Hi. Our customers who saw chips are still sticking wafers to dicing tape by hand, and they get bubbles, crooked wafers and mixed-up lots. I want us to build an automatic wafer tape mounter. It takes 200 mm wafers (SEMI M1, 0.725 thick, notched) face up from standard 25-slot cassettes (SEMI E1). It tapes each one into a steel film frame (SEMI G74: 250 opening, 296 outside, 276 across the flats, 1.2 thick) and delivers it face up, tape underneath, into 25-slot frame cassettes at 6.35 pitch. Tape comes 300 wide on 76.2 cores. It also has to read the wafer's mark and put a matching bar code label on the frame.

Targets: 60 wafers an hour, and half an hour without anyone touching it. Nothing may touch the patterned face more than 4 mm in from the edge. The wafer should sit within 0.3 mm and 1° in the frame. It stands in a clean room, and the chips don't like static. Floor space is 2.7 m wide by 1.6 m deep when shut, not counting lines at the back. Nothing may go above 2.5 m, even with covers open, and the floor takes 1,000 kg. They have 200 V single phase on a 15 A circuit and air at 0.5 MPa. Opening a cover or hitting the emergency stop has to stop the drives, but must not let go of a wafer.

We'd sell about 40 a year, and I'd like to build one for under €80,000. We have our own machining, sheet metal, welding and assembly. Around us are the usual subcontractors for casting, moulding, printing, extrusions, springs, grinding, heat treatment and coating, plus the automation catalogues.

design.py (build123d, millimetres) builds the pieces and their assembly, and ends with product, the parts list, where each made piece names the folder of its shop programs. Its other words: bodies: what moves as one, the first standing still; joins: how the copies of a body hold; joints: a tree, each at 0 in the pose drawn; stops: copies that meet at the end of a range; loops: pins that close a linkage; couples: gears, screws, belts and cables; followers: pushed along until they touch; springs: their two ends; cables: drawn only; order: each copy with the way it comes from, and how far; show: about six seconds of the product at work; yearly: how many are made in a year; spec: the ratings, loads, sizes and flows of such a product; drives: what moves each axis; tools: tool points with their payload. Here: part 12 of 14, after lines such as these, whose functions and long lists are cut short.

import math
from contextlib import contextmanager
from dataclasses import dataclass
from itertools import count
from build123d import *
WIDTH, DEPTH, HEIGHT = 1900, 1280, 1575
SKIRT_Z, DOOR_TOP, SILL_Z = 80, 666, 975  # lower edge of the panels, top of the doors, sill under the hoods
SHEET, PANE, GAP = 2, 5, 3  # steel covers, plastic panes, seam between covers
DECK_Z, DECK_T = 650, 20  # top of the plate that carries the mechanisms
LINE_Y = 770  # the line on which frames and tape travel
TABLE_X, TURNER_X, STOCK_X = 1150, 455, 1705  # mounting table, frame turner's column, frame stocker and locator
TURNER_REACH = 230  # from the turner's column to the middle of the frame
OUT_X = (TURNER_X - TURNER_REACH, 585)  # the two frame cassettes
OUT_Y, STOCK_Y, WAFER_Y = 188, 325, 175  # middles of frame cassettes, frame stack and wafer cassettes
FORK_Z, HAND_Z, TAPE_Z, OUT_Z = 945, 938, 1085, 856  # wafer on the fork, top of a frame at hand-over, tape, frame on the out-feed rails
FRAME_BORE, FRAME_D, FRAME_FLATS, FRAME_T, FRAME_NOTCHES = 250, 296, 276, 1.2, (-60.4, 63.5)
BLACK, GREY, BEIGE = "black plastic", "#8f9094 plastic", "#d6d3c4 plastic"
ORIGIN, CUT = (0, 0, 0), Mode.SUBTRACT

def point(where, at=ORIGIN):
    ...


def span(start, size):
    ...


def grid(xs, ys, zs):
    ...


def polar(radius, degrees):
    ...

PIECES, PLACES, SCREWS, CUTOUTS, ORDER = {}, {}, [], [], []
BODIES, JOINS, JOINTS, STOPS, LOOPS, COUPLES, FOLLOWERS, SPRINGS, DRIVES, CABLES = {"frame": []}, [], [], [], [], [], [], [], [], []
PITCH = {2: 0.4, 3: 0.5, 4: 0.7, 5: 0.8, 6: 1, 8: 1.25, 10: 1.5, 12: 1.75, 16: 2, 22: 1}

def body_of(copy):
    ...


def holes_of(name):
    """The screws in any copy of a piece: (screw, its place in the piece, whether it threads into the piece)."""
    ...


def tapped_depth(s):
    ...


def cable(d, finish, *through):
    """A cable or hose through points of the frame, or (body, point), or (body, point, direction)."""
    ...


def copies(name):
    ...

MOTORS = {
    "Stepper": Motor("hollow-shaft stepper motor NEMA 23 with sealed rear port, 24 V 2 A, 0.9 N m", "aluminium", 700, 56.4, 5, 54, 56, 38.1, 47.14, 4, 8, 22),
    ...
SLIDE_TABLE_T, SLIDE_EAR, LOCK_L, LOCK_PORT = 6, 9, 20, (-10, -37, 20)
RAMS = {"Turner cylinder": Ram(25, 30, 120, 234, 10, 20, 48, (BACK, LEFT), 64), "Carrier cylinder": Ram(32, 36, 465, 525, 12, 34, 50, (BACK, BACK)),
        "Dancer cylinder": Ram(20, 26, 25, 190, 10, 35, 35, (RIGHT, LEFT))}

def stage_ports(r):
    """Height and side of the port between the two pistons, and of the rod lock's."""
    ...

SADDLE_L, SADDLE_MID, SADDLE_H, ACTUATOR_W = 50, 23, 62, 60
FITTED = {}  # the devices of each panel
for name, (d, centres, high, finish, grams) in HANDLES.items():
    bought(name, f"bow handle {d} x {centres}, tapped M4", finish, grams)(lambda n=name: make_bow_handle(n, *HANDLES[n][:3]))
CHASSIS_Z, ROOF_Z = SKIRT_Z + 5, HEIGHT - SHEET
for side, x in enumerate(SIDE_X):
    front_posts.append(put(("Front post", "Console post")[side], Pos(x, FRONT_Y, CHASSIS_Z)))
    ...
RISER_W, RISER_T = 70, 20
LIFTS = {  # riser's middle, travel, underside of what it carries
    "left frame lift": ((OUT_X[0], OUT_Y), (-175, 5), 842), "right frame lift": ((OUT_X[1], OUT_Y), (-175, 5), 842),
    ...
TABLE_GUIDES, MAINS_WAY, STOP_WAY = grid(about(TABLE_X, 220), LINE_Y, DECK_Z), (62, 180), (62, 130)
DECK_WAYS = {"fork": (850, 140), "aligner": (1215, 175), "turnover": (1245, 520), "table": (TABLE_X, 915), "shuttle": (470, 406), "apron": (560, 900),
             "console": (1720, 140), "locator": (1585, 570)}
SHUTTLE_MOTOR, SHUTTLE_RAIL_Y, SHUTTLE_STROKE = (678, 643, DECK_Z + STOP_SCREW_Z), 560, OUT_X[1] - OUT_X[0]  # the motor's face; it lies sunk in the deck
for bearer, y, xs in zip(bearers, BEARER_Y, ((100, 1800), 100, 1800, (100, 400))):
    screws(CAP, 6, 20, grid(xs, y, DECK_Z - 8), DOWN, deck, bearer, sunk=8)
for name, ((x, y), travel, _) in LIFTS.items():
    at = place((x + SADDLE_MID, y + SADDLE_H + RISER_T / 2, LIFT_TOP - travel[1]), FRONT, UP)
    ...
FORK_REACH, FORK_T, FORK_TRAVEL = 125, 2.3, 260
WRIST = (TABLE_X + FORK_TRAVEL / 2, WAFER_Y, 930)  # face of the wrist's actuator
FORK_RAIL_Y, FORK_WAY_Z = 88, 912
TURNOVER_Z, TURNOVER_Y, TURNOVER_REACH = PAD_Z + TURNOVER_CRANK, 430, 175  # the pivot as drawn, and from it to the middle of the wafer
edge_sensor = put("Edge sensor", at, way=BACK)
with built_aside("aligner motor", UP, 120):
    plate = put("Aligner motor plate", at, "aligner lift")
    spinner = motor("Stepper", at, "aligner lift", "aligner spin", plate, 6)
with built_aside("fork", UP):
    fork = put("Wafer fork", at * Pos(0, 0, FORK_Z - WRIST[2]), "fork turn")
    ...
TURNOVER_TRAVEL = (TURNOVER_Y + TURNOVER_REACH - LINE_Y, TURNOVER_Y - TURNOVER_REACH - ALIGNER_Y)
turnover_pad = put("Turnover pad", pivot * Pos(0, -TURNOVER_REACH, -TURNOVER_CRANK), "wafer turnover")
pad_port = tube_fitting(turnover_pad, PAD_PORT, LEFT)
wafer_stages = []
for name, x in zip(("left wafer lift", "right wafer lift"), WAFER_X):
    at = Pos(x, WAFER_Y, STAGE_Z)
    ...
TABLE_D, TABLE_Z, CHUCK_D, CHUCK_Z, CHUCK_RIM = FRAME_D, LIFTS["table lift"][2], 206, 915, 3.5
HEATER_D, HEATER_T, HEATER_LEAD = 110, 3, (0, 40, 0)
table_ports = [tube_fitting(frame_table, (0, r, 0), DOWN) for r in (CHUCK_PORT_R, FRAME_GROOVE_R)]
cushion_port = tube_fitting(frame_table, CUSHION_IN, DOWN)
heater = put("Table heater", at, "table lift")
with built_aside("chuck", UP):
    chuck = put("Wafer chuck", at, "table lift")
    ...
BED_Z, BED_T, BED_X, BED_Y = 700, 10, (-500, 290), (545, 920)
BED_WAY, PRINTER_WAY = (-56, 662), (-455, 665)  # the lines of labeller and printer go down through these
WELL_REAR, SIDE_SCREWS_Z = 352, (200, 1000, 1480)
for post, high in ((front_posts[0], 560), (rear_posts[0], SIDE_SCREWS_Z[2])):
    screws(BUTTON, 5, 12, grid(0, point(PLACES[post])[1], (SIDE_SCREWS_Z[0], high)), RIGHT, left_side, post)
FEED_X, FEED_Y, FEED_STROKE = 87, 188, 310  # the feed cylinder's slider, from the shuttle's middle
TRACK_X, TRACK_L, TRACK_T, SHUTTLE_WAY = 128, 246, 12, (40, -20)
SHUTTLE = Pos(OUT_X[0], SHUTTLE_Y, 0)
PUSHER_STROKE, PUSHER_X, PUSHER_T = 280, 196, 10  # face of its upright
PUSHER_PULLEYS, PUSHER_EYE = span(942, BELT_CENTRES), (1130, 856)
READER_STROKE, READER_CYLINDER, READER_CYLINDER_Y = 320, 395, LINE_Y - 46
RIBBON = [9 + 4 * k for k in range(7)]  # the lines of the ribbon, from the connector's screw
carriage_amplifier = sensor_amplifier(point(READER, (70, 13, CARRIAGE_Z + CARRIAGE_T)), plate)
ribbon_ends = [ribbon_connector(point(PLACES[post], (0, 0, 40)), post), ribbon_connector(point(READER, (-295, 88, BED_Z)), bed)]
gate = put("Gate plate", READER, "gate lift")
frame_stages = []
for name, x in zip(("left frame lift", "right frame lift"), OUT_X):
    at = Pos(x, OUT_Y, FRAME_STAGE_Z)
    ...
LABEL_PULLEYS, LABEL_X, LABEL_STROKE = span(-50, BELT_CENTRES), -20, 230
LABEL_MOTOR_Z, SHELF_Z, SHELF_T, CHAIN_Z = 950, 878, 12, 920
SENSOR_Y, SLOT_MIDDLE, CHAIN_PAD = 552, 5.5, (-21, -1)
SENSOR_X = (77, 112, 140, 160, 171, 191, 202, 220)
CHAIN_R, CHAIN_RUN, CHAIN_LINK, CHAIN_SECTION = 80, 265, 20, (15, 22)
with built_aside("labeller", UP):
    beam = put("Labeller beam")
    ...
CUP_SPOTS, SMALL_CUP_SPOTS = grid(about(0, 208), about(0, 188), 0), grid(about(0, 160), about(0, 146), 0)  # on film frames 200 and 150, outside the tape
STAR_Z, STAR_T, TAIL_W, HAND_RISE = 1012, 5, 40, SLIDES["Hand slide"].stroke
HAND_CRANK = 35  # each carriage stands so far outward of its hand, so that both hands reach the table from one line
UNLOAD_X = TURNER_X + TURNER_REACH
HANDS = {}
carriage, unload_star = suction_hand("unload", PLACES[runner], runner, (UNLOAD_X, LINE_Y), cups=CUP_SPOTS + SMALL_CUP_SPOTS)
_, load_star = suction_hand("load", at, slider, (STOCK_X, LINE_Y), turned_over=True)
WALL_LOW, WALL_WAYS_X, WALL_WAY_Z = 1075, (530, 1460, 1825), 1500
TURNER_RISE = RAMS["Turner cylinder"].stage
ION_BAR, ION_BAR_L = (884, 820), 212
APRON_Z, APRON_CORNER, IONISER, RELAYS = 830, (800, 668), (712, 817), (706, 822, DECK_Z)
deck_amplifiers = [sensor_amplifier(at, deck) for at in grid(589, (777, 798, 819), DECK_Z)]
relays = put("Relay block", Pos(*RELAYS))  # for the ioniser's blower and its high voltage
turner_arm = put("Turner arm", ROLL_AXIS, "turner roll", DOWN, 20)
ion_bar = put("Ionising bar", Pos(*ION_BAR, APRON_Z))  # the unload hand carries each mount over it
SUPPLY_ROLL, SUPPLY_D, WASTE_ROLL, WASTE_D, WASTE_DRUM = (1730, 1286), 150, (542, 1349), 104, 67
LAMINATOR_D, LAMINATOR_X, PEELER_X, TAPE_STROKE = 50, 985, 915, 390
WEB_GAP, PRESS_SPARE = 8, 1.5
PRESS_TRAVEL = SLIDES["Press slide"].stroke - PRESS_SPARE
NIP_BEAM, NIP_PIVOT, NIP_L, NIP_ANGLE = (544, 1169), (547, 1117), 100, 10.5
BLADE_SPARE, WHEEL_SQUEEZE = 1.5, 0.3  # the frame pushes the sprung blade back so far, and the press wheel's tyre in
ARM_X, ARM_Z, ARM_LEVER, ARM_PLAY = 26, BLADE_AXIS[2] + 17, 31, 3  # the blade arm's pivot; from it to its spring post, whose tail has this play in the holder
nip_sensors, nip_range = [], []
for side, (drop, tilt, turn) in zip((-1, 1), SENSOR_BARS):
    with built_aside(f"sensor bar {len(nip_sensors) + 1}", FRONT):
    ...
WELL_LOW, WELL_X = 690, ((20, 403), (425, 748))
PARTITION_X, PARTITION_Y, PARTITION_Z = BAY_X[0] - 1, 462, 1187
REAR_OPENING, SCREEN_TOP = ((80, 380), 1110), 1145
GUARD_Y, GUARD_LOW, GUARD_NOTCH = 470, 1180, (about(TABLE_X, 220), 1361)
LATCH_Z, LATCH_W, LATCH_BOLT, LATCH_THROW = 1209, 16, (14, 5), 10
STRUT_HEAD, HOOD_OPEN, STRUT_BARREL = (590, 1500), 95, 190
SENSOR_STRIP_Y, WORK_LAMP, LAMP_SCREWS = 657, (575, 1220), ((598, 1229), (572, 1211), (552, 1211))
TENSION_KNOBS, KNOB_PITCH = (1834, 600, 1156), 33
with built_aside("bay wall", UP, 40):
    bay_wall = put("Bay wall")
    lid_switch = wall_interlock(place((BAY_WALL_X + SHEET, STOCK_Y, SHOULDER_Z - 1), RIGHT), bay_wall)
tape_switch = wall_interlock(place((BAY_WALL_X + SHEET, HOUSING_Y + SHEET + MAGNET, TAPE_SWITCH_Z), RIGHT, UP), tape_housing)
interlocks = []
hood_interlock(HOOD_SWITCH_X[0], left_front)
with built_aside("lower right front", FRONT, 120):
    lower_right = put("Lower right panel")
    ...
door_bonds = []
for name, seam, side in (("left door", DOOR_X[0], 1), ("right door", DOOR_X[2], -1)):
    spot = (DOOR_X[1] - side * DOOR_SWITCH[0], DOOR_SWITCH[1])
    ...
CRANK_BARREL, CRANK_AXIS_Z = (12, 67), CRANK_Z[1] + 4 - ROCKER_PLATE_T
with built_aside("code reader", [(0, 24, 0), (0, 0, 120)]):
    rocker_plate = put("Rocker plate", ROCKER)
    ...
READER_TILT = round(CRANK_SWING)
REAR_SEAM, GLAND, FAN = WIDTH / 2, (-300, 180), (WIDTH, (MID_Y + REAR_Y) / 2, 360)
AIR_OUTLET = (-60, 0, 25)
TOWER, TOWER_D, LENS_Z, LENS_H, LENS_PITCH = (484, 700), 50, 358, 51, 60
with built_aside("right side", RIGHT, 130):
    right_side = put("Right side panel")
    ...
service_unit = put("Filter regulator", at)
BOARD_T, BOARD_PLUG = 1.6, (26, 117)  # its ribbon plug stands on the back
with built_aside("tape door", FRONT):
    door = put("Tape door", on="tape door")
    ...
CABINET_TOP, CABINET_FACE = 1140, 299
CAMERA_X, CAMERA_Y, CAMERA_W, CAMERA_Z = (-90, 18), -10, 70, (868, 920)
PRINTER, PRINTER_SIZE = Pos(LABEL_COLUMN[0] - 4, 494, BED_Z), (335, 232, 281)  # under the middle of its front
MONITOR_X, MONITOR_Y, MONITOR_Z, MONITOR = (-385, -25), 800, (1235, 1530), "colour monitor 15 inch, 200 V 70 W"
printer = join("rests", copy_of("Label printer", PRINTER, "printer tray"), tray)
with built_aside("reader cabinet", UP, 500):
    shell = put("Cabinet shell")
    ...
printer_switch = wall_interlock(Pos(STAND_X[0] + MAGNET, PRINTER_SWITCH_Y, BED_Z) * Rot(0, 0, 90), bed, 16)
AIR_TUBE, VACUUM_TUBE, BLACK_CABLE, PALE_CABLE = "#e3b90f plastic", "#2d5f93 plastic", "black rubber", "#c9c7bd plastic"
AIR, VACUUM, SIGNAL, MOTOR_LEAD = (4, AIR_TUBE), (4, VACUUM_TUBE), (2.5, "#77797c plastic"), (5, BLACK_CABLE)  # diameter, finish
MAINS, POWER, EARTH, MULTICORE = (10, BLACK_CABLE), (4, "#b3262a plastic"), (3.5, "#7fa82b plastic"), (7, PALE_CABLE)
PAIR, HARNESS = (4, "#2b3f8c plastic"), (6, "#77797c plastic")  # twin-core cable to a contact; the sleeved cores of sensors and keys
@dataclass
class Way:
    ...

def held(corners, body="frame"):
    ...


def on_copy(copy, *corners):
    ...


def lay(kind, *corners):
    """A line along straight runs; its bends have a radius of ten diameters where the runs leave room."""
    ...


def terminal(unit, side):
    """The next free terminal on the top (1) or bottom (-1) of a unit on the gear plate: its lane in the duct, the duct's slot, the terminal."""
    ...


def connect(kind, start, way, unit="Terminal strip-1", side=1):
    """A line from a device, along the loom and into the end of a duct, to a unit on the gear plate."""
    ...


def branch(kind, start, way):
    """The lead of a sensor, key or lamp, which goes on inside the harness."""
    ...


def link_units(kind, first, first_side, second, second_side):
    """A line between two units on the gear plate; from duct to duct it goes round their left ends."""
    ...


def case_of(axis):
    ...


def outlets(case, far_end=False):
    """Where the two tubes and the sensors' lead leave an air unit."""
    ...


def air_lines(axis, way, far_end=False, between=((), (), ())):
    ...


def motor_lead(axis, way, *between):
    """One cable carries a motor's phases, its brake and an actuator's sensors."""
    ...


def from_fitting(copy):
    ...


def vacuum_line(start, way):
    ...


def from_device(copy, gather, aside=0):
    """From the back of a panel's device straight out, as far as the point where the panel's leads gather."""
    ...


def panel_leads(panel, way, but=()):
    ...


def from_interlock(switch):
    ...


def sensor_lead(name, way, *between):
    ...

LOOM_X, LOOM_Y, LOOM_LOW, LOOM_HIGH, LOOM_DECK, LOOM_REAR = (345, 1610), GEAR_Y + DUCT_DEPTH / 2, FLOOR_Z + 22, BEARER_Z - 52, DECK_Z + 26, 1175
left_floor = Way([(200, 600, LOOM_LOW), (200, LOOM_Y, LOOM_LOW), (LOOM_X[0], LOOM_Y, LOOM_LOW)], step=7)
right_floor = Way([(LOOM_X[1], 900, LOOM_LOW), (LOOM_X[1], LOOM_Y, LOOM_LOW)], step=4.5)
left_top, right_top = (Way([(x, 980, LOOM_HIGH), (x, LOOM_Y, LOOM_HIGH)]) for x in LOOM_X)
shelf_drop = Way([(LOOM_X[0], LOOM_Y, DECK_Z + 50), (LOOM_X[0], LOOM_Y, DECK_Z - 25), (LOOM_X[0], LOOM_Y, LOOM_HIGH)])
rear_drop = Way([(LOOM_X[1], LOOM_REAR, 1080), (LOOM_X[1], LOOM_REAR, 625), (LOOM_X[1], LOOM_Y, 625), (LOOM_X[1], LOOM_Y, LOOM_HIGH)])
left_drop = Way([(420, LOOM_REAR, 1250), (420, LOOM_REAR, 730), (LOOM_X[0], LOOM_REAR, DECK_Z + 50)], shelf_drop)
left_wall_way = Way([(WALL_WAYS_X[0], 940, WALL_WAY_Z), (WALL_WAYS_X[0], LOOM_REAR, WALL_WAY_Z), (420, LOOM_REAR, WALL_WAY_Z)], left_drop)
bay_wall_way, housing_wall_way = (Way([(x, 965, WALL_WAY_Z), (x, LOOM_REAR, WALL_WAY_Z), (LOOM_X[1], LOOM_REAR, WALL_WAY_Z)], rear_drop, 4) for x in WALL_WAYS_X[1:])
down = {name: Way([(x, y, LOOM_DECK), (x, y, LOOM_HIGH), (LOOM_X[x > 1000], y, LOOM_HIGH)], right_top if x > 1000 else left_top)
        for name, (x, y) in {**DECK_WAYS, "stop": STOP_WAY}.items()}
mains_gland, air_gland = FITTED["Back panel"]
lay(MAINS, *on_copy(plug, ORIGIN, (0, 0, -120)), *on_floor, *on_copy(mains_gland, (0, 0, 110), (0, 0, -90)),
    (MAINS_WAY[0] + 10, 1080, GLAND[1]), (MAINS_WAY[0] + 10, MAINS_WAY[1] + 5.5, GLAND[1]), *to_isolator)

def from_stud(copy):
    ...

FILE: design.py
for (jamb_stud, door_stud), x, way in zip(door_bonds, (200, LOOM_X[1]), (left_floor, right_floor)):
    jamb, door = from_stud(jamb_stud), from_stud(door_stud)
    lay(EARTH, *jamb, jamb[-1][1] - Vector(0, 0, 70), (door[-1][0], door[-1][1] - Vector(0, 0, 70)), *door[::-1])
    connect(EARTH, jamb + [(jamb[-1][1].X, 110, 330), (jamb[-1][1].X, 110, LOOM_LOW), (x, 190, LOOM_LOW)], way, side=-1)

# ---------------------------------------------------------------- stop buttons and interlocks, to the safety relay
front_left = Way([(STOP_WAY[0], 75, LOOM_DECK)], down["stop"])
sill_left = Way([(200, 32, LOOM_DECK), (STOP_WAY[0], 32, LOOM_DECK)], front_left)
sill_right = Way([(1590, 32, LOOM_DECK), (1590, DECK_WAYS["console"][1], LOOM_DECK)], down["console"])
console_drop = Way([(*DECK_WAYS["console"], 730)], down["console"])
console_way = Way([(1720, 130, 955), (*DECK_WAYS["console"], 880)], console_drop)
connect(PAIR, from_device("Stop button-1", (0, 60, 0)) + [(52, 60, 720)], front_left, "Safety relay-1")
connect(PAIR, from_device("Stop button-2", console_way.corners[0]), console_way, "Safety relay-1")
for switch in interlocks:
    x, _, z = point(PLACES[switch])
    start = from_interlock(switch)
    if z > DOOR_TOP:
        connect(PAIR, start + [(x, 8, 700), (x, 32, LOOM_DECK)], sill_left if x < TABLE_X else sill_right, "Safety relay-1")
    else:
        connect(PAIR, start + [(x, 42, 580), (LOOM_X[0] + 25, 42, 580), (LOOM_X[0] + 25, 130, LOOM_HIGH)], left_top, "Safety relay-1")
for switch, run, way in ((lid_switch, [(1554, 215, 985), (1700, 160, 955)], console_way), (tape_switch, [(1554, 548, 1545), (WALL_WAYS_X[2], 800, 1545)], housing_wall_way)):
    connect(PAIR, from_interlock(switch) + run, way, "Safety relay-1")

# ---------------------------------------------------------------- panels, lamps and fixed sensors
service_way = Way([(1740, 135, 420), (1740, 135, LOOM_LOW), (LOOM_X[1], 135, LOOM_LOW)], right_floor, 4.5)
panel_leads("Console", console_way)
panel_leads("Switch box", Way([(1760, 32, 752), (*DECK_WAYS["console"], 752)], down["console"]))
panel_leads("Service recess", service_way)
connect(EARTH, from_stud(service_earth), service_way, side=-1)
connect(POWER, from_device("Heat controller-1", service_way.corners[0], 12), service_way, side=-1)
for k in range(9):  # each ejector's vacuum goes to its switch
    connect(VACUUM, from_device(f"Pressure switch row-{k // 6 + 1}", service_way.corners[0], 31.5 * (k % 6 - 2.5)), service_way, "Ejector block-1")
panel_leads("Knob bracket", Way([(1870, 680, TENSION_KNOBS[2]), (1870, 680, WALL_WAY_Z), (WALL_WAYS_X[2], 780, WALL_WAY_Z)], housing_wall_way))
branch(PAIR, from_device(fan, (1800, 0, 0)) + [(1800, 900, LOOM_LOW)], right_floor)
guard_way = Way(held([(1440, GUARD_Y + 16, 1525)], "cutter guard") + [(1450, 530, 1470), (WALL_WAYS_X[1], 600, WALL_WAY_Z)], bay_wall_way)
for copy in FITTED["Cutter guard"]:  # up the guard's back to its hinge line, and from there in a slack loop
    start = from_device(copy, ORIGIN)
    branch(PAIR, start + held([(start[-1][1].X, start[-1][1].Y, 1520)], "cutter guard"), guard_way)
connect(MULTICORE, on_copy(mimic_board, (*BOARD_PLUG, 0), (*BOARD_PLUG, -30)) + held([(1880, 515, 1445), (1888, 560, 1300)], "tape door")
        + [(1885, 625, 1260), (1885, 640, 1440), (1885, 640, WALL_WAY_Z + 20)], housing_wall_way, "Controller-1")  # it hangs slack at the hinges
connect(MULTICORE, [(*TOWER, HEIGHT), (*TOWER, ROOF_Z - 18), (WALL_WAYS_X[0], 880, ROOF_Z - 18)], left_wall_way, "Controller-1")
lay(SIGNAL, *on_copy("Ioniser-1", (12, 26, -45), (12, 26, -90)), *on_copy(relays, (12, 21, 20)))
branch(SIGNAL, on_copy(ion_bar, (19, ION_BAR_L / 2 + 3, 15), (34, ION_BAR_L / 2 + 3, 15), (34, ION_BAR_L / 2 + 3, -140)), down["apron"])
connect(MULTICORE, on_copy(relays, (-18, 27, 13), (-18, 105, 13)), down["apron"])
FIBRE, FIBRE_X, FIBRE_Y = (2.2, BLACK), WELL_X[1][1] - 6, WELL_REAR + 3.2  # twin fibres look for a frame that sticks out of either cassette, or lies on the turner
fibre_runs = [[*grid((640, FIBRE_X + 3 * k), 865 + 3 * k, DECK_Z + 2), *grid(FIBRE_X + 3 * k, FIBRE_Y, (DECK_Z + 2, OUT_Z + 40 + 3 * k)), *grid(x, FIBRE_Y, (OUT_Z + 40 + 3 * k, OUT_Z + 8))]
              for k, x in enumerate(OUT_X[::-1])]
for amplifier, run in zip(deck_amplifiers, fibre_runs + [grid(583, 850, (740, APRON_Z - SHEET))]):
    branch(SIGNAL, on_copy(amplifier, (-27, 0, 15), (-50, 0, 15)), down["apron"])
    lay(FIBRE, *on_copy(amplifier, (27, 0, 15), (45, 0, 15)), *run)
partition_way = Way([(PARTITION_X - 8, 700, 1545), (PARTITION_X - 8, 900, 1545), (WALL_WAYS_X[0], 900, 1530)], left_wall_way)
sensor_lead("waste roll", partition_way, (PARTITION_X - 8, 700, 1330))
branch(PAIR, [(PARTITION_X + 9, WORK_LAMP[0], z) for z in (WORK_LAMP[1] + 17, 1400)] + grid((PARTITION_X + 9, WALL_WAYS_X[1]), 545, 1536), bay_wall_way)
sensor_lead("turned frame", shelf_drop, (393, 988, 720), (LOOM_X[0], 975, DECK_Z + 50))

# ---------------------------------------------------------------- air supply
AIR_MAIN = (8, VACUUM_TUBE)
air_inlet = terminal("Dump valve-1", -1)
lay(AIR_MAIN, *on_copy(service_unit, AIR_OUTLET, Vector(AIR_OUTLET) - (60, 0, 0)), *on_copy(air_gland, (0, 0, 70), (0, 0, 20), (0, 0, -65)),
    (1660, DEPTH - 65, GLAND[1]), (1660, *air_inlet[0][1:]), *air_inlet)
link_units(AIR_MAIN, "Dump valve-1", -1, "Ejector block-1", -1)  # from a tee at its inlet: a stop leaves the vacuum on
link_units(AIR, "Dump valve-1", -1, "Valve island-1", -1)  # and the turner's jaws shut, whose valves have a zone of their own
link_units(AIR_MAIN, "Dump valve-1", 1, "Valve island-1", 1)

# ---------------------------------------------------------------- lifts and table
for name, ((x, y), _, _) in LIFTS.items():
    foot = on_copy(case_of(name), (0, SADDLE_MID, 29))[0][1]
    motor_lead(name, right_floor if x > 1000 else left_floor, (foot.X, foot.Y, LOOM_LOW), (LOOM_X[1] if x > 1000 else 200, foot.Y, LOOM_LOW))
for x, *switches in zip(OUT_X, FITTED["Frame stage"], FITTED["Cassette stop"]):
    beside = x + RISER_W / 2 + 3
    hanging = held([(beside, OUT_Y, 820), (beside, OUT_Y, 340), (beside + 50, OUT_Y, 340)], body_of(switches[0]))
    riser_way = Way(hanging + [(beside + 50, OUT_Y, LOOM_HIGH), (beside + 50, 330, LOOM_HIGH), (LOOM_X[0], 400, LOOM_HIGH)], left_top)
    for switch in switches:
        branch(PAIR, from_device(switch, (0, 0, 820)), riser_way)
x, y = DECK_WAYS["table"]
table_way = Way(held([(x, y, 800), (x, y, 380), (x + 120, y, 380)], "table lift") + [(x + 120, y, LOOM_HIGH), (LOOM_X[1], y, LOOM_HIGH)], right_top, (0, 6, 0))
for port in table_ports:
    vacuum_line(from_fitting(port), table_way)
connect(AIR, from_fitting(cushion_port), table_way, "Valve island-1", -1)
connect((6, POWER[1]), on_copy(heater, *[(*HEATER_LEAD[:2], TABLE_Z - CHUCK_Z - out) for out in (4, 50)]), table_way, side=-1)

# ---------------------------------------------------------------- wafer handling
x, y, z = WRIST
fork_loop = Way(held([(x, 108, 860), (x, 108, 800), (x, 47, 800)], "fork travel") + [(x + 70, 47, 800), (x + 70, 47, 695), (DECK_WAYS["fork"][0], 47, 695)], down["fork"], 4)
air_lines("fork turn", Way(held([(x, 142, FORK_WAY_Z), (x, 108, FORK_WAY_Z)], "fork travel"), fork_loop, (4, 0, 0)))
vacuum_line(from_fitting(fork_port) + held([(x, y - 10, 1005), (x, 102, 1005)], "fork travel"), fork_loop)
motor_lead("fork travel", down["fork"])
air_lines("wafer centring", Way([(TABLE_X + 60, 12, 960), *grid(TABLE_X + 120, 12, (960, 700)), (TABLE_X + 120, 32, LOOM_DECK)], sill_right, 4))
air_lines("aligner lift", Way([(1176, 212, 705)], down["aligner"], 4))
aligner_loop = Way(held([(TABLE_X, WAFER_Y - 3, 770)], "aligner lift") + [(TABLE_X - 70, WAFER_Y, 765), (TABLE_X - 70, WAFER_Y, 685), (TABLE_X + 30, WAFER_Y, 685)], down["aligner"], (0, 5, 0))
vacuum_line(on_copy(spinner[0], *[(0, 0, -MOTORS["Stepper"].length - out) for out in (0, 14)]), aligner_loop)
motor_lead("aligner spin", aligner_loop)
branch(SIGNAL, on_copy(edge_sensor, (0, 34, -8), (0, 34, -60)) + [(1190, 262, 700)], down["aligner"])
x = TABLE_X + 50
turnover_loop = Way(held([(x, TURNOVER_Y, 900), (x, TURNOVER_Y, 800)], "turnover travel") + [(x, 690, 800), (x, 690, 700), (x, DECK_WAYS["turnover"][1], 700)], down["turnover"], (4, 0, 0))
air_lines("wafer turnover", turnover_loop)
vacuum_line(from_fitting(pad_port) + held([(TABLE_X - 36, TURNOVER_Y, TURNOVER_Z - 8)], "wafer turnover")
            + held([(TABLE_X - 52, TURNOVER_Y + 30, 920), (TABLE_X - 30, TURNOVER_Y + 30, 870), (x, TURNOVER_Y + 30, 925)], "turnover travel"), turnover_loop)
motor_lead("turnover travel", down["turnover"], (1225, 740, LOOM_DECK))

# ---------------------------------------------------------------- shuttle
x, y, _ = point(SHUTTLE, (*SHUTTLE_WAY, 0))
shuttle_loop = Way(held([(x, y, 745), (x, y, LOOM_DECK)], "shuttle") + [(190, y, LOOM_DECK), *grid((190, 420), DECK_WAYS["shuttle"][1], LOOM_DECK)], down["shuttle"], 3.6)
air_lines("cassette feed", Way(held([(322, 748, 727), (x + 20, 748, 727), (x + 20, 600, 730)], "shuttle"), shuttle_loop, (3, 3, 0)))
air_lines("feed finger", Way(held([(330, 664, 764), (330, 650, 764), (x, 650, 805)], "cassette feed") + held([(x, 365, 805), (x, 365, 735), (x, y - 40, 735)], "shuttle"), shuttle_loop, (3, 3, 0)))
x, y, _ = SHUTTLE_MOTOR
motor_lead("shuttle", left_top, (x, y + 136, DECK_Z), (x, y + 136, LOOM_HIGH), (LOOM_X[0], y + 136, LOOM_HIGH))
sensor_lead("shuttle", down["shuttle"], (200, 512, DECK_Z + 3), (440, 512, DECK_Z + 3))

# ---------------------------------------------------------------- frame stocker, locator and carriers
beam_way = Way([(1875, 400, 946), (1875, 150, 946), (1790, 140, 946), (*DECK_WAYS["console"], 820)], console_drop)
air_lines("stock carrier", beam_way)
air_lines("frame locator", Way([(1570, 598, 940), (*DECK_WAYS["locator"], 920)], down["locator"], 4))
air_lines("load carrier", Way([(1840, 1045, 945), (1840, 1112, 945), (1810, 1112, 615), (LOOM_X[1], 1112, 615), (LOOM_X[1], LOOM_Y, LOOM_HIGH)], step=4))
low, high = span(SCREEN_TOP + SHEET + 2, 80)
under_knobs = TENSION_KNOBS[2] - 22
hand_loops = {  # flat ribbons of bonded tubes, which roll in the rear screen's tray, or under the knob bracket, to which the stock hand's is tied
    "unload": Way(held([(620, 1012, high), (620, 1062, high)], "unload carrier") + [(530, 1062, high), (530, 1062, low), (1580, 1062, low), (1580, LOOM_REAR, low)], rear_drop, (4, 4, 0)),
    "load": Way(held([(1710, 1012, high), (1710, 1100, high)], "load carrier") + [(1810, 1100, high), (1810, 1100, low), (1640, 1100, low), (1640, LOOM_REAR, low)], rear_drop, (4, 4, 0)),
    "stock": Way(held([(1808, 548, 1054)], "stock carrier") + [(1800, 780, 1054), *grid(1800, (780, 590), under_knobs), (1770, 590, under_knobs), (1850, 650, under_knobs),
                                                               (1850, 650, WALL_WAY_Z), (WALL_WAYS_X[2], 780, WALL_WAY_Z)], housing_wall_way, (4, 0, 0))}
for word, crank in (("unload", -HAND_CRANK), ("load", HAND_CRANK), ("stock", 0)):
    hand, carrier, middle = f"{word} hand", f"{word} carrier", HANDS[word].position
    for spots in [SMALL_CUP_SPOTS] * (word == "unload") + [CUP_SPOTS]:  # the set for the frames in use is plugged in
        stems = [Vector(x, y, 26) for x, y, _ in spots]
        for a, b in ((0, 1), (1, 3), (3, 2)):  # from cup to cup, by their tees
            sag, arch = (stems[a] + stems[b]) / 2, (stems[b] - stems[a]) * 0.08
            run = (stems[a], stems[a] + arch + Vector(0, 0, 11), Vector(0.6 * sag.X, 0.7 * sag.Y, 30), stems[b] - arch + Vector(0, 0, 11), stems[b])
            cable(*VACUUM, *held([middle + p for p in run], hand))
    slack, rise = ([(0, 125, 20), (70, 195, 20), (50, 250, 25)], [(95, 255, 60), (108, 242, 100)]) if word == "stock" else (
        [(-10, 125, 20), (crank - 10, 200, 20), (crank - 70, 200, 20), (crank - 70, 140, 30)], [(crank - 42, 140, 52), (crank - 42, 215, 52), (crank - 42, 238, 52), (crank - 42, 238, 100)])
    air_lines(hand, hand_loops[word])
    vacuum_line(held([middle + p for p in (stems[1], stems[1] + Vector(6, 4, 10), *slack)], hand) + held([middle + p for p in rise], carrier), hand_loops[word])

# ---------------------------------------------------------------- frame turner and tape unit
wall_gap = Way([(520, 964, 1135), (575, 964, 1120), (575, 1060, 1090), (430, 1060, 1050), (430, 1060, 740)], shelf_drop)
air_lines("unload carrier", Way([(410, 1125, 1040), (410, 1135, 740)], shelf_drop, 4), between=((), [(803, 1100, 1062), (450, 1100, 1062)], [(553, 1100, 1056), (450, 1100, 1056)]))
air_lines("dancer cylinder", wall_gap, between=([(352, 945, 1250), (335, 930, 1145), (470, 925, 1140), (495, 950, 1145)], [(515, 955, 1205)], [(505, 950, 1155)]))
air_lines("turner lift", wall_gap, between=([(495, 880, 1145), (515, 930, 1145)], [(437, 925, 1135), (510, 925, 1135)], [(440, 935, 1138), (510, 935, 1138)]))
for (z, way), (unit, side) in zip(stage_ports(RAMS["Turner cylinder"]), (("Valve island-1", -1), ("Dump valve-1", 1))):  # between the pistons; rod lock
    start = on_copy(case_of("turner lift"), *[Vector(0, 0, z) + Vector(way) * out for out in (29, 40)])
    connect(AIR, start + [(start[-1][1].X, 960, 1140)], wall_gap, unit, side)
for k, sensor in enumerate(nip_sensors):
    (x, z), under = NIP_BEAM, 1095 + 55 * k
    run = [(x + 22, 635, under), (x - 14, 635, under), *grid(x - 14, (690, 915), z + 3 * k)]
    branch((2.5, BLACK_CABLE), on_copy(sensor, (-4, 0, -4), (-12, 0, -4), (-12, 0, -30)) + run, wall_gap)
turner_wrap = Way(held([(450, 790, 1005), (500, 800, 1030)], "turner lift") + [(517, 880, 1135)], wall_gap, 2.4)
turner_top = Way(held([(TURNER_X + 40, LINE_Y - 45, 985), (TURNER_X, LINE_Y - 20, 1000)], "turner swing"), turner_wrap)
along_arm = Way(held([(TURNER_X + 75, LINE_Y - 42, 916)], "turner roll") + held([(TURNER_X + 55, LINE_Y - 60, 950)], "turner swing"), turner_top)
air_lines("outer jaw", Way(held([(UNLOAD_X + 60, LINE_Y - 42, 916)], "turner roll"), along_arm, (0, 4, 0)))
air_lines("inner jaw", Way(held([(UNLOAD_X - 60, LINE_Y + 14, 920), (UNLOAD_X - 60, LINE_Y - 42, 920)], "turner roll"), along_arm, (4, 0, 0)))
air_lines("turner roll", Way(held([(TURNER_X - 51, LINE_Y - 50, 950), (TURNER_X - 40, LINE_Y - 20, 1000)], "turner swing"), turner_wrap, 4))
air_lines("turner swing", Way(held([(TURNER_X, LINE_Y + 60, 765), (TURNER_X - 40, LINE_Y + 110, 745)], "turner lift") + [(TURNER_X - 40, 900, LOOM_DECK)], down["apron"], 4))
cutter_way = Way([(1095, 880, WALL_WAY_Z), (1095, 925, WALL_WAY_Z), (WALL_WAYS_X[1], 925, WALL_WAY_Z)], bay_wall_way, 4)
# The laminator's flat ribbon of bonded tubes carries itself; it rolls between the slide and the cutter bracket, to which it is tied.
laminator_loop = Way(held([(970, 897, 1280)], "laminator") + [(880, 897, 1280), (880, 897, 1445), (1101, 897, 1445)], cutter_way, (0, 4, 0))
air_lines("laminator press", laminator_loop)
air_lines("cutter lift", Way([(1105, 838, WALL_WAY_Z)], cutter_way, 4))
connect(AIR, on_copy(case_of("cutter lift"), LOCK_PORT, Vector(LOCK_PORT) - (0, 18, 0)), cutter_way, "Dump valve-1")  # holds the rod lock open
motor_lead("cutter", cutter_way, ("cutter lift", Vector(TABLE_X, LINE_Y, 1550)), (1095, LINE_Y, 1550))
for name in ("laminator", "peeler"):
    end = on_copy(case_of(name), (-110, SADDLE_MID, 29))[0][1]
    motor_lead(name, bay_wall_way, (end.X, 945, WALL_WAY_Z - 40), (WALL_WAYS_X[1], 935, WALL_WAY_Z))
motor_lead("waste winder", left_drop, (420, LOOM_REAR + 10, WASTE_ROLL[1]))

# ---------------------------------------------------------------- reader cabinet, labeller and pusher
READER_WAY_Y = BED_Y[1] + 18
reader_way = Way([(-40, READER_WAY_Y, 705), (LOOM_X[0], READER_WAY_Y, 690)], shelf_drop, 3)
stand_way = Way([(-110, 700, 660), (-110, READER_WAY_Y, 660), (-110, READER_WAY_Y, 705)], reader_way)
bed_way = Way([(*BED_WAY, 718), (*BED_WAY, 668)], stand_way)
shelf_way = Way([(-47, 518, SHELF_Z), (-47, 518, 718), (-47, 645, 718)], bed_way, 2.8)
desk_way = Way([(-350, 290, 765), (-350, 290, 660), (-110, 290, 660)], stand_way)
moving, fixed = ribbon_ends
gate, clamp = outlets(case_of("gate lift")), outlets(case_of("frame clamp"))
gate_run, clamp_run = [(272, 840, 768), (272, 892, 790)], [(200, 800, 836), (186, 830, 815)]
lines = [(AIR, gate[0], gate_run), (AIR, gate[1], gate_run), (SIGNAL, gate[2], gate_run),
         (SIGNAL, on_copy(carriage_amplifier, (0, 5, 15), (0, 40, 15)), gate_run[1:]), (SIGNAL, clamp[2], clamp_run), (AIR, clamp[0], clamp_run), (AIR, clamp[1], clamp_run)]
for k, (y, (kind, start, run)) in enumerate(zip(RIBBON[::-1], lines)):  # the ribbon rolls on the bed as the carriage travels
    lay(kind, *start, *held([Vector(p) + Vector(3, 3, 0) * (k % 4) for p in run], "reader travel"), *on_copy(moving, (32, y, 5), (7, y, 5)))
    top, low = on_copy(moving, (-7, y, 5), (-275, y, 5)), on_copy(fixed, (-7, y, 5))
    lay((4, "black plastic"), *top, ("reader travel", Vector(top[1][1].X, *tuple(low[0][1])[1:])), *low)
    connect(kind, on_copy(fixed, (7, y, 5), (20 + 2 * k, y, 5)), reader_way, *("Valve island-1", -1) * (kind == AIR))
air_lines("reader travel", Way([(-235, 670, 708)], bed_way, 4), far_end=True)
motor_lead("pusher", shelf_drop, (112, PUSHER_PULLEYS[0], 720), (LOOM_X[0], 960, 690))
sensor_lead("pusher", shelf_drop, (180, 1030, 800), (180, 1030, 700), (LOOM_X[0], 1030, 700))
motor_lead("label travel", bed_way, (-50, 655, 1080), (-50, 655, 760))
chain_z, chain_y = CHAIN_Z + 12, (555, 379)
chain_way = Way(held([(-36, 572, 948)], "label travel") + [(60, 500, 950), (120, chain_y[1], chain_z), *[(CHAIN_PAD[0] - 1 + CHAIN_RUN + u, sum(chain_y) / 2 + v, chain_z) for u, v in (polar(89, a) for a in range(-90, 91, 20))],
                (-20, chain_y[0], chain_z), (-47, chain_y[0], chain_z)], shelf_way, 2.8)
air_lines("label press", chain_way)

connect(AIR, from_fitting(label_port) + held([(-66, 575, 935)], "label travel"), chain_way, "Ejector block-1", -1)
for number, x in enumerate(SENSOR_X, 1):
    branch((2.5, BLACK_CABLE), on_copy(f"Slot sensor-{number}", (0, -12, 2), (0, -25, 2)), shelf_way)
branch((2.5, BLACK_CABLE), on_copy(f"Slot sensor-{len(SENSOR_X) + 1}", (0, -12, 2), (0, -90, 2)) + [(-350, READER_WAY_Y, BED_Z + 3)], reader_way)
rocker_way = Way([(440, 440, 885), (440, 364, 885), (24, 364, 885), (24, 505, 885)], shelf_way, 2.8)
for x, out in ((CRANK_BARREL[0] + 22, 35), (CRANK_BARREL[1] - 8, 45)):
    connect(AIR, on_copy(crank_cylinder[0], *grid(x, 0, (CRANK_AXIS_Z + 21, CRANK_AXIS_Z + out))), rocker_way, "Valve island-1", -1)
branch(SIGNAL, on_copy(crank_cylinder[0], *grid(CRANK_BARREL[0] + 8, 0, (CRANK_AXIS_Z + 11, CRANK_AXIS_Z + 25))), rocker_way)
branch(SIGNAL, on_copy(code_reader, (-12, -14, -70), (-26, -14, -70)) + [(370, 520, 885)], rocker_way)
panel_leads("Cabinet desk", desk_way, but=["Pressure gauge"])
connect(AIR, from_device("Pressure gauge-1", desk_way.corners[0]), desk_way, "Dump valve-1", -1)
connect(VACUUM, from_device("Vacuum switch-1", desk_way.corners[0], 10), desk_way, "Ejector block-1", -1)
connect(EARTH, from_stud(cabinet_earth) + [(-110, 1000, 700)], reader_way, side=-1)
printer_way = Way([(*PRINTER_WAY, 730), (*PRINTER_WAY, 450), (-300, PRINTER_WAY[1], 450), (-300, PRINTER_WAY[1], 660)], stand_way, (0, 8, 0))  # slack for the tray's stroke
for kind, y, unit in (((7, BLACK_CABLE), 60, "Terminal strip-1"), (MULTICORE, 80, "Controller-1")):  # the printer's mains and data
    connect(kind, on_copy(printer, *grid(span(-PRINTER_SIZE[0], -35)[::-1], y, 80)), printer_way, unit, -1)
connect(PAIR, from_interlock(printer_switch), printer_way, "Safety relay-1")
start = from_interlock(window_switch)
connect(PAIR, start + [(start[-1][1].X, start[-1][1].Y, 850), (-350, start[-1][1].Y, 850)], desk_way, "Safety relay-1")
for k, finish in enumerate((AIR_TUBE, BLACK_CABLE)):  # data and power of the character reader
    start = on_copy(camera, *grid(span(CAMERA_X[1], 22 + 8 * k), CAMERA_Y - 16 + 12 * k, CAMERA_Z[0] + 14))
    run = [(-52, 695, 895), (-78, 660, 954), (-112, 655, 1000), (-125, 670, 1047), (-125, 680, 1105), (-50, 800, 1105), (-16, 820, 1105), (-16, 840, 1010), (-16, 880, 938), (-105, 927, 730)]
    connect((6, finish), start + [Vector(p) + Vector(0, 5, 5) * k for p in run], reader_way, "Controller-1")
monitor_way = Way([(-70, 1110, 30), (-110, 700, 200)], stand_way, (9, 0, 0))
for k, (kind, top) in enumerate((((8, BLACK_CABLE), 1400), ((7, BLACK_CABLE), 1360), ((6, PALE_CABLE), 1290))):  # the monitor's mains, in loops before it
    x, y, lying = -62 + 9 * k, 740 + 12 * k, CABINET_TOP + 8
    connect(kind, [(x + 15, 1222, 900), (x + 15, 1222, 22), (x + 15, 1150, 22)], monitor_way, "Controller-1" if k else "Terminal strip-1", -1)
    loops = [(-230 + 30 * k, MONITOR_Y + 370, 1290), (-200 + 30 * k, 1215, 1240), (x - 20, 1150, lying + 30), (x, 1000, lying + 22), (x, 850, lying + 22), (x - 25, y + 15, lying + 15),
             (-150 + 25 * k, y, 1230), (-105 + 15 * k, y, top), (-45, y, top - 30), (-28, y + 10, 1220), (x + 15, 840, lying + 4), (x + 15, 1000, lying), (x + 15, 1170, lying + 4),
             (x + 15, 1225, CABINET_TOP - 20)]
    CABLES[-1]["through"][:0] = [["frame", list(p)] for p in loops]
cable(3, BLACK_CABLE, (-131, 515, CABINET_TOP + 8), (-120, 545, CABINET_TOP + 3), (-110, 556, CABINET_TOP + 4))  # mouse
lay((4, PALE_CABLE), (-380, 725, CABINET_TOP + 10), (-380, 790, CABINET_TOP + 3), (-380, 1190, CABINET_TOP + 3), (-270, 1195, 1270), (-270, MONITOR_Y + 370, 1270))  # keyboard


# ================================================================ what carries the work, and one cycle
TOOLS = [{"on": copy, "at": point(PLACES[copy], at), "payload_kg": kg} for copy, at, kg in (
    (fork, (FORK_REACH, 0, 0), 0.06), (turnover_pad, ORIGIN, 0.06), (chuck, (0, 0, HAND_Z - CHUCK_Z), 0.25),
    (load_star, ORIGIN, 0.16), (unload_star, ORIGIN, 0.25), (turner_arm, (TURNER_REACH, 0, 0), 0.25),
    *[(stage, ORIGIN, 2.1) for stage in wafer_stages], *[(stage, ORIGIN, 9) for stage in frame_stages], ("Stock stage-1", ORIGIN, 16))]

TABLE_UP, ROLL_START = TAPE_Z - HAND_Z, LAMINATOR_X - TABLE_X + FRAME_FLATS / 2 - 3  # the roller comes down on the frame's near flat
ROLL_RUN = FRAME_FLATS - 6
SHOW = [{"move": move, "seconds": seconds} for seconds, move in (
    (0.4, {"left hood": HOOD_OPEN, "right hood": HOOD_OPEN, "left latch": LATCH_THROW, "right latch": LATCH_THROW}),
    (0.3, {"cutter guard": 110}),
    (0.4, {"fork travel": -FORK_TRAVEL, "table lift": TABLE_UP - WEB_GAP, "laminator": ROLL_START, "stock hand": HAND_RISE, "reader travel": READER_STROKE, "right wafer lift": -90}),
    (0.15, {"laminator press": PRESS_TRAVEL}),
    (0.6, {"laminator": ROLL_START - ROLL_RUN, "laminating roller": -round(360 * ROLL_RUN / (math.pi * LAMINATOR_D)), "fork travel": -5, "stock hand": 0, "reader travel": 0, "left frame lift": -95}),
    (0.3, {"laminator press": 0, "laminator": -TAPE_STROKE, "table lift": TABLE_UP}),
    (0.25, {"cutter lift": 95, "blade arm": round(math.degrees(BLADE_SPARE / ARM_X), 1), "aligner lift": 75, "gate lift": 10, "frame locator": 10}),
    (0.1, {"wafer centring": 10, "reader tilt": READER_TILT}),
    (0.6, {"cutter": -360, "wafer centring": 0, "reader tilt": 0, "aligner spin": 360, "gate lift": 0, "frame locator": 0, "turnover travel": TURNOVER_TRAVEL[1], "label travel": LABEL_STROKE}),
    (0.25, {"cutter lift": 0, "aligner lift": 0, "pusher": PUSHER_STROKE, "label press": 10}),
    (0.5, {"peeler": -TAPE_STROKE, "blade arm": 0, "waste winder": 180, "pusher": 0, "label press": 0, "feed finger": 10, "wafer turnover": 180}),
    (0.5, {"table lift": -33, "peeler": 0, "laminator": 0, "waste winder": 540, "tape supply": 300, "label travel": 0, "cassette feed": FEED_STROKE}),
    (0.3, {"unload carrier": TABLE_X - UNLOAD_X, "turner lift stage": -TURNER_RISE, "cassette feed": 0, "feed finger": 0, "left wafer lift": -76}),
    (0.25, {"unload hand": HAND_RISE, "turner lift": -TURNER_RISE}),
    (0.4, {"turner swing": 180, "unload hand": 0, "shuttle": OUT_X[1] - OUT_X[0], "right frame lift": -95}),
    (0.3, {"turner roll": 180, "unload carrier": 0}),
    (0.3, {"turnover travel": TURNOVER_TRAVEL[0], "turner lift": 56, "table lift": 0}),
    (0.3, {"turnover travel": TURNOVER_TRAVEL[1], "load carrier": STOCK_X - TABLE_X}),
    (0.3, {"stock carrier": LINE_Y - STOCK_Y}))]


# ================================================================ the whole machine
def entry_of(name, piece):
    """A piece's line in the product; a bought unit lists the tapped holes that its screws go into."""
    tapped = [{"male": False, "d": s.d, "pitch": PITCH[s.d], "from": point(at, (0, 0, -s.grip)), "to": point(at, (0, 0, -tapped_depth(s)))}
              for s, at, into in holes_of(name) if into and "grams" in piece.entry]
    return {**piece.entry, "threads": piece.entry.get("threads", []) + tapped} if tapped else piece.entry


if __name__ == "__main__":
    assembly = Compound(children=[
        *copies("Bearing 6801 inner ring"),  # Bearing 6801 inner ring
        *copies("Bearing 6801 outer ring"),  # Bearing 6801 outer ring
        *copies("Bearing 6004 inner ring"),  # Bearing 6004 inner ring
        *copies("Bearing 6004 outer ring"),  # Bearing 6004 outer ring
        *copies("Stepper case"),  # Stepper case
        *copies("Stepper shaft"),  # Stepper shaft
        *copies("Gear motor case"),  # Gear motor case
        *copies("Gear motor shaft"),  # Gear motor shaft
        *copies("Vane actuator case"),  # Vane actuator case
        *copies("Vane actuator shaft"),  # Vane actuator shaft
        *copies("Large vane actuator case"),  # Large vane actuator case
        *copies("Large vane actuator shaft"),  # Large vane actuator shaft
        *copies("Guide block"),  # Guide block
        *copies("Short slide case"),  # Short slide case
        *copies("Short slide table"),  # Short slide table
        *copies("Press slide case"),  # Press slide case
        *copies("Press slide table"),  # Press slide table
        *copies("Hand slide case"),  # Hand slide case
        *copies("Hand slide table"),  # Hand slide table
        *copies("Aligner slide case"),  # Aligner slide case
        *copies("Aligner slide table"),  # Aligner slide table
        *copies("Cutter slide case"),  # Cutter slide case
        *copies("Cutter slide table"),  # Cutter slide table
        *copies("Rodless slider"),  # Rodless slider
        *copies("Guided slider"),  # Guided slider
        *copies("Turner cylinder stage piston"),  # Turner cylinder stage piston
        *copies("Turner cylinder barrel"),  # Turner cylinder barrel
        *copies("Turner cylinder rod"),  # Turner cylinder rod
        *copies("Carrier cylinder barrel"),  # Carrier cylinder barrel
        *copies("Carrier cylinder rod"),  # Carrier cylinder rod
        *copies("Dancer cylinder barrel"),  # Dancer cylinder barrel
        *copies("Dancer cylinder rod"),  # Dancer cylinder rod
        *copies("Dowel"),  # Dowel
        *copies("Tube fitting"),  # Tube fitting
        *copies("Photo sensor"),
        *copies("Detent spring"),  # Detent spring
        *copies("Spring post"),  # Spring post
        *copies("Drive pulley"),  # Drive pulley
        *copies("Idler pulley"),  # Idler pulley
        *copies("Belt plate"),  # Belt plate
        *copies("Stop block"),  # Stop block
        *copies("Stop screw"),  # Stop screw
        *copies("Actuator slider"),  # Actuator slider
        *copies("Ring nut"),  # Ring nut
        *copies("Toggle switch"),  # Toggle switch
        *copies("Isolator"),  # Isolator
        *copies("Isolator knob"),  # Isolator knob
        *copies("Stop button"),  # Stop button
        *copies("Stop button head"),  # Stop button head
        *copies("Amber lamp"),  # Amber lamp
        *copies("Green button"),  # Green button
        *copies("Main breaker"),  # Main breaker
        *copies("Twin protector"),  # Twin protector
        *copies("Protector row"),  # Protector row
        *copies("Pressure switch row"),  # Pressure switch row
        *copies("Speed knob"),  # Speed knob
        *copies("Thumbwheel switch"),  # Thumbwheel switch
        *copies("Key switch"),  # Key switch
        *copies("Heat controller"),  # Heat controller
        *copies("Window catch"),  # Window catch
        *copies("Flush pull"),  # Flush pull
        *copies("Display"),  # Display
        *copies("Display glass"),  # Display glass
        *copies("Counter"),  # Counter
        *copies("Blade counter"),  # Blade counter
        *copies("White key"),  # White key
        *copies("Key row"),  # Key row
        *copies("Filter fan"),  # Filter fan
        *copies("Yellow button"),  # Yellow button
        *copies("Vacuum switch"),  # Vacuum switch
        *copies("Pressure gauge"),  # Pressure gauge
        *copies("Gland"),  # Gland
        *copies("Small hinge frame leaf"),  # Small hinge frame leaf
        *copies("Small hinge door leaf"),  # Small hinge door leaf
        *copies("Stand hinge frame leaf"),  # Stand hinge frame leaf
        *copies("Stand hinge door leaf"),  # Stand hinge door leaf
        *copies("Hood hinge frame leaf"),  # Hood hinge frame leaf
        *copies("Hood hinge door leaf"),  # Hood hinge door leaf
        *copies("Window handle"),  # Window handle
        *copies("Chrome handle"),  # Chrome handle
        *copies("Hood handle"),  # Hood handle
        *copies("Interlock switch"),  # Interlock switch
        *copies("Interlock magnet"),  # Interlock magnet
        *copies("Cross rail"),  # Cross rail
        *copies("Carrier beam"),  # Carrier beam
        *copies("Side rail"),  # Side rail
        *copies("Short rail"),  # Short rail
        *copies("Front post"),  # Front post
        *copies("Console post"),  # Console post
        *copies("Tall post"),  # Tall post
        *copies("Tape unit post"),  # Tape unit post
        *copies("Door jamb"),  # Door jamb
        *copies("Panel bar"),  # Panel bar
        *copies("Foot plate"),  # Foot plate
        *copies("Levelling foot"),  # Levelling foot
        *copies("Caster"),  # Caster
        *copies("Left front panel"),  # Left front panel
        *copies("Breaker recess"),  # Breaker recess
        *copies("Service recess"),  # Service recess
        *copies("Floor"),  # Floor
        *copies("Deck"),  # Deck
        *copies("Cap screw M6x20"),  # Cap screw M6x20
        *copies("Long riser"),  # Long riser
        *copies("Actuator 180 case"),  # Actuator 180 case
        *copies("Cap screw M5x16"),  # Cap screw M5x16
        *copies("Button screw M5x12"),  # Button screw M5x12
        *copies("Fork post"),  # Fork post
        *copies("Fork hub"),  # Fork hub
        *copies("Wafer fork"),  # Wafer fork
        *copies("Fork cover"),  # Fork cover
        *copies("Aligner column"),  # Aligner column
        *copies("Aligner motor plate"),  # Aligner motor plate
        *copies("Aligner turntable"),  # Aligner turntable
        *copies("Turnover post"),  # Turnover post
        *copies("Turnover arm"),  # Turnover arm
        *copies("Turnover pad"),  # Turnover pad
        *copies("Centring guide"),  # Centring guide
        *copies("Press wheel"),  # Press wheel
        *copies("Centring bracket"),  # Centring bracket
        *copies("Thumb knob"),  # Thumb knob
        *copies("Wafer stage"),  # Wafer stage
        *copies("Locating block"),  # Locating block
        *copies("Wafer cassette"),  # Wafer cassette
        *copies("Wafer"),  # Wafer
        *copies("Edge sensor"),  # Edge sensor
        *copies("Cap screw M4x16"),  # Cap screw M4x16
        *copies("Cap screw M4x10"),  # Cap screw M4x10
        *copies("Set screw M5x6"),  # Set screw M5x6
        *copies("Actuator 260 case"),  # Actuator 260 case
        *copies("Cap screw M3x10"),  # Cap screw M3x10
        *copies("Countersunk screw M3x10"),  # Countersunk screw M3x10
        *copies("Pillar 40"),  # Pillar 40
        *copies("Countersunk screw M5x20"),  # Countersunk screw M5x20
        *copies("Cap screw M3x16"),  # Cap screw M3x16
        *copies("Frame table"),  # Frame table
        *copies("Wafer chuck"),  # Wafer chuck
        *copies("Table heater"),  # Table heater
        *copies("O-ring 146"),  # O-ring 146
        *copies("O-ring 203"),  # O-ring 203
        *copies("Ball bushing"),  # Ball bushing
        *copies("Table guide shaft"),  # Table guide shaft
        *copies("Cap screw M5x20"),  # Cap screw M5x20
        *copies("Stand cross member"),  # Stand cross member
        *copies("Stand side member"),  # Stand side member
        *copies("Stand upright"),  # Stand upright
        *copies("Corner cube"),  # Corner cube
        *copies("Stand foot"),  # Stand foot
        *copies("Stand caster"),  # Stand caster
        *copies("Reader bed"),  # Reader bed
        *copies("Left side panel"),  # Left side panel
        *copies("Pillar 30"),  # Pillar 30
        *copies("Shuttle plate"),  # Shuttle plate
        *copies("Shuttle saddle"),  # Shuttle saddle
        *copies("Shuttle motor bracket"),  # Shuttle motor bracket
        *copies("Shuttle track"),  # Shuttle track
        *copies("Finger bracket"),  # Finger bracket
        *copies("Feed finger"),  # Feed finger
        *copies("Rail 448"),  # Rail 448
        *copies("Cap screw M4x30"),  # Cap screw M4x30
        *copies("Shoulder screw 8x20"),  # Shoulder screw 8x20
        *copies("Toothed belt 1100"),  # Toothed belt 1100
        *copies("Rodless cylinder 310"),  # Rodless cylinder 310
        *copies("Pillar 124"),  # Pillar 124
        *copies("Pusher upright"),  # Pusher upright
        *copies("Pusher blade"),  # Pusher blade
        *copies("Cover carrier"),  # Cover carrier
        *copies("Pusher cover"),  # Pusher cover
        *copies("Rail 335"),  # Rail 335
        *copies("Toothed belt 720"),  # Toothed belt 720
        *copies("Carriage spacer"),  # Carriage spacer
        *copies("Carriage plate"),  # Carriage plate
        *copies("Rest post"),  # Rest post
        *copies("Frame rest"),  # Frame rest
        *copies("Rest guide"),  # Rest guide
        *copies("Gate post"),  # Gate post
        *copies("Gate plate"),  # Gate plate
        *copies("Large frame stop"),  # Large frame stop
        *copies("Frame clamp bar"),  # Frame clamp bar
        *copies("Ribbon connector"),  # Ribbon connector
        *copies("Sensor amplifier"),  # Sensor amplifier
        *copies("Rodless cylinder 395"),  # Rodless cylinder 395
        *copies("Frame stage"),  # Frame stage
        *copies("Cassette stop"),  # Cassette stop
        *copies("Presence switch"),  # Presence switch
        *copies("Cassette side"),  # Cassette side
        *copies("Corner block"),  # Corner block
        *copies("Cassette tie bar"),  # Cassette tie bar
        *copies("Cassette handle"),  # Cassette handle
        *copies("Cassette stop strap"),  # Cassette stop strap
        *copies("Button screw M4x12"),  # Button screw M4x12
        *copies("Labeller column"),  # Labeller column
        *copies("Labeller beam"),  # Labeller beam
        *copies("Labeller motor bracket"),  # Labeller motor bracket
        *copies("Label carriage"),  # Label carriage
        *copies("Label pad"),  # Label pad
        *copies("Sensor shelf"),  # Sensor shelf
        *copies("Slot sensor"),  # Slot sensor
        *copies("Cable chain"),  # Cable chain
        *copies("Pillar 178"),  # Pillar 178
        *copies("Film frame"),  # Film frame
        *copies("Stock stage"),  # Stock stage
        *copies("Stock guide rod"),  # Stock guide rod
        *copies("Locator plate"),  # Locator plate
        *copies("Pillar 265"),  # Pillar 265
        *copies("Carrier bed"),  # Carrier bed
        *copies("Hand carriage"),  # Hand carriage
        *copies("Carrier link"),  # Carrier link
        *copies("Suction star"),  # Suction star
        *copies("Stock star"),  # Stock star
        *copies("Suction cup"),  # Suction cup
        *copies("Rail 525"),  # Rail 525
        *copies("Rodless cylinder 555"),  # Rodless cylinder 555
        *copies("Rodless cylinder 445"),  # Rodless cylinder 445
        *copies("Back plate"),  # Back plate
        *copies("Turner slide plate"),  # Turner slide plate
        *copies("Turner shelf"),  # Turner shelf
        *copies("Turner disc"),  # Turner disc
        *copies("Turner head"),  # Turner head
        *copies("Turner shaft"),  # Turner shaft
        *copies("Turner arm"),  # Turner arm
        *copies("Turner jaw"),  # Turner jaw
        *copies("Apron"),  # Apron
        *copies("Ioniser"),  # Ioniser
        *copies("Ionising bar"),  # Ionising bar
        *copies("Relay block"),  # Relay block
        *copies("Rail 178"),  # Rail 178
        *copies("Button screw M4x8"),  # Button screw M4x8
        *copies("E-clip"),  # E-clip
        *copies("Roller axle"),  # Roller axle
        *copies("Guide roller"),  # Guide roller
        *copies("Tension arm"),  # Tension arm
        *copies("Roller spring"),  # Roller spring
        *copies("Roller core"),  # Roller core
        *copies("Laminating sleeve"),  # Laminating sleeve
        *copies("Yoke axle"),  # Yoke axle
        *copies("Roller yoke"),  # Roller yoke
        *copies("Lifting roller"),  # Lifting roller
        *copies("Press arm"),  # Press arm
        *copies("Laminator plate"),  # Laminator plate
        *copies("Peeler hanger"),  # Peeler hanger
        *copies("Spindle housing"),  # Spindle housing
        *copies("Winder shaft"),  # Winder shaft
        *copies("Cutter shaft"),  # Cutter shaft
        *copies("Winder drum"),  # Winder drum
        *copies("Drum handle"),  # Drum handle
        *copies("Supply axle"),  # Supply axle
        *copies("Supply drum"),  # Supply drum
        *copies("O-ring 71"),  # O-ring 71
        *copies("Brake disc"),  # Brake disc
        *copies("Brake spring"),  # Brake spring
        *copies("Tape roll"),  # Tape roll
        *copies("Waste roll"),  # Waste roll
        *copies("Tape web"),  # Tape web
        *copies("Dancer post"),  # Dancer post
        *copies("Dancer arm"),  # Dancer arm
        *copies("Dancer bar"),  # Dancer bar
        *copies("Nip beam"),  # Nip beam
        *copies("Nip cheek"),  # Nip cheek
        *copies("Nip link"),  # Nip link
        *copies("Nip roller"),  # Nip roller
        *copies("Sensor bar"),  # Sensor bar
        *copies("Proximity sensor"),  # Proximity sensor
        *copies("Cutter bracket"),  # Cutter bracket
        *copies("Cutter plate"),  # Cutter plate
        *copies("Cutter spider"),  # Cutter spider
        *copies("Blade holder"),  # Blade holder
        *copies("Blade arm"),  # Blade arm
        *copies("Press wheel holder"),  # Press wheel holder
        *copies("Disc blade"),  # Disc blade
        *copies("Blade bush"),  # Blade bush
        *copies("Blade guard"),  # Blade guard
        *copies("Actuator 390 case"),  # Actuator 390 case
        *copies("Shoulder screw 8x8"),  # Shoulder screw 8x8
        *copies("Gear plate"),  # Gear plate
        *copies("Top-hat rail"),  # Top-hat rail
        *copies("Contactor"),  # Contactor
        *copies("Safety relay"),  # Safety relay
        *copies("Power supply"),  # Power supply
        *copies("Controller"),  # Controller
        *copies("Terminal strip"),  # Terminal strip
        *copies("Motor controller"),  # Motor controller
        *copies("Valve island"),  # Valve island
        *copies("Ejector block"),  # Ejector block
        *copies("Dump valve"),  # Dump valve
        *copies("Wiring duct"),  # Wiring duct
        *copies("Earth stud"),  # Earth stud
        *copies("Left well"),  # Left well
        *copies("Right well"),  # Right well
        *copies("Entry roller"),  # Entry roller
        *copies("Entry bracket"),  # Entry bracket
        *copies("Well rim"),  # Well rim
        *copies("Left wafer cover"),  # Left wafer cover
        *copies("Right wafer cover"),  # Right wafer cover
        *copies("Cover nose"),  # Cover nose
        *copies("Sight pane"),  # Sight pane
        *copies("Bay wall"),  # Bay wall
        *copies("Rear wall"),  # Rear wall
        *copies("Left wall"),  # Left wall
        *copies("Partition"),  # Partition
        *copies("Sensor strip"),  # Sensor strip
        *copies("Work lamp"),  # Work lamp
        *copies("Tape housing"),  # Tape housing
        *copies("Rear screen"),  # Rear screen
        *copies("Knob bracket"),  # Knob bracket
        *copies("Strut block"),  # Strut block
        *copies("Gas strut barrel"),  # Gas strut barrel
        *copies("Gas strut rod"),  # Gas strut rod
        *copies("Guard frame"),  # Guard frame
        *copies("Cutter guard"),  # Cutter guard
        *copies("Latch saddle"),  # Latch saddle
        *copies("Latch bolt"),  # Latch bolt
        *copies("Button screw M3x6"),  # Button screw M3x6
        *copies("Middle front panel"),  # Middle front panel
        *copies("Front bulge"),  # Front bulge
        *copies("Tie plate"),  # Tie plate
        *copies("Upper right panel"),  # Upper right panel
        *copies("Lower right panel"),  # Lower right panel
        *copies("Breaker legend plate"),  # Breaker legend plate
        *copies("Service legend plate"),  # Service legend plate
        *copies("Breaker window"),  # Breaker window
        *copies("Service window"),  # Service window
        *copies("Left door"),  # Left door
        *copies("Right door"),  # Right door
        *copies("Concealed hinge frame leaf"),  # Concealed hinge frame leaf
        *copies("Concealed hinge door leaf"),  # Concealed hinge door leaf
        *copies("Door catch"),  # Door catch
        *copies("Switch box"),  # Switch box
        *copies("Switch box cheek"),  # Switch box cheek
        *copies("Switch plate"),  # Switch plate
        *copies("Console"),  # Console
        *copies("Stop bracket"),  # Stop bracket
        *copies("Console cheek"),  # Console cheek
        *copies("Console plate"),  # Console plate
        *copies("Stocker lid"),  # Stocker lid
        *copies("Lid pane"),  # Lid pane
        *copies("Rocker plate"),  # Rocker plate
        *copies("Rocker shaft"),  # Rocker shaft
        *copies("Rocker crank"),  # Rocker crank
        *copies("Crank cylinder barrel"),  # Crank cylinder barrel
        *copies("Crank cylinder rod"),  # Crank cylinder rod
        *copies("Code reader"),  # Code reader
        *copies("Right side panel"),  # Right side panel
        *copies("Back panel"),  # Back panel
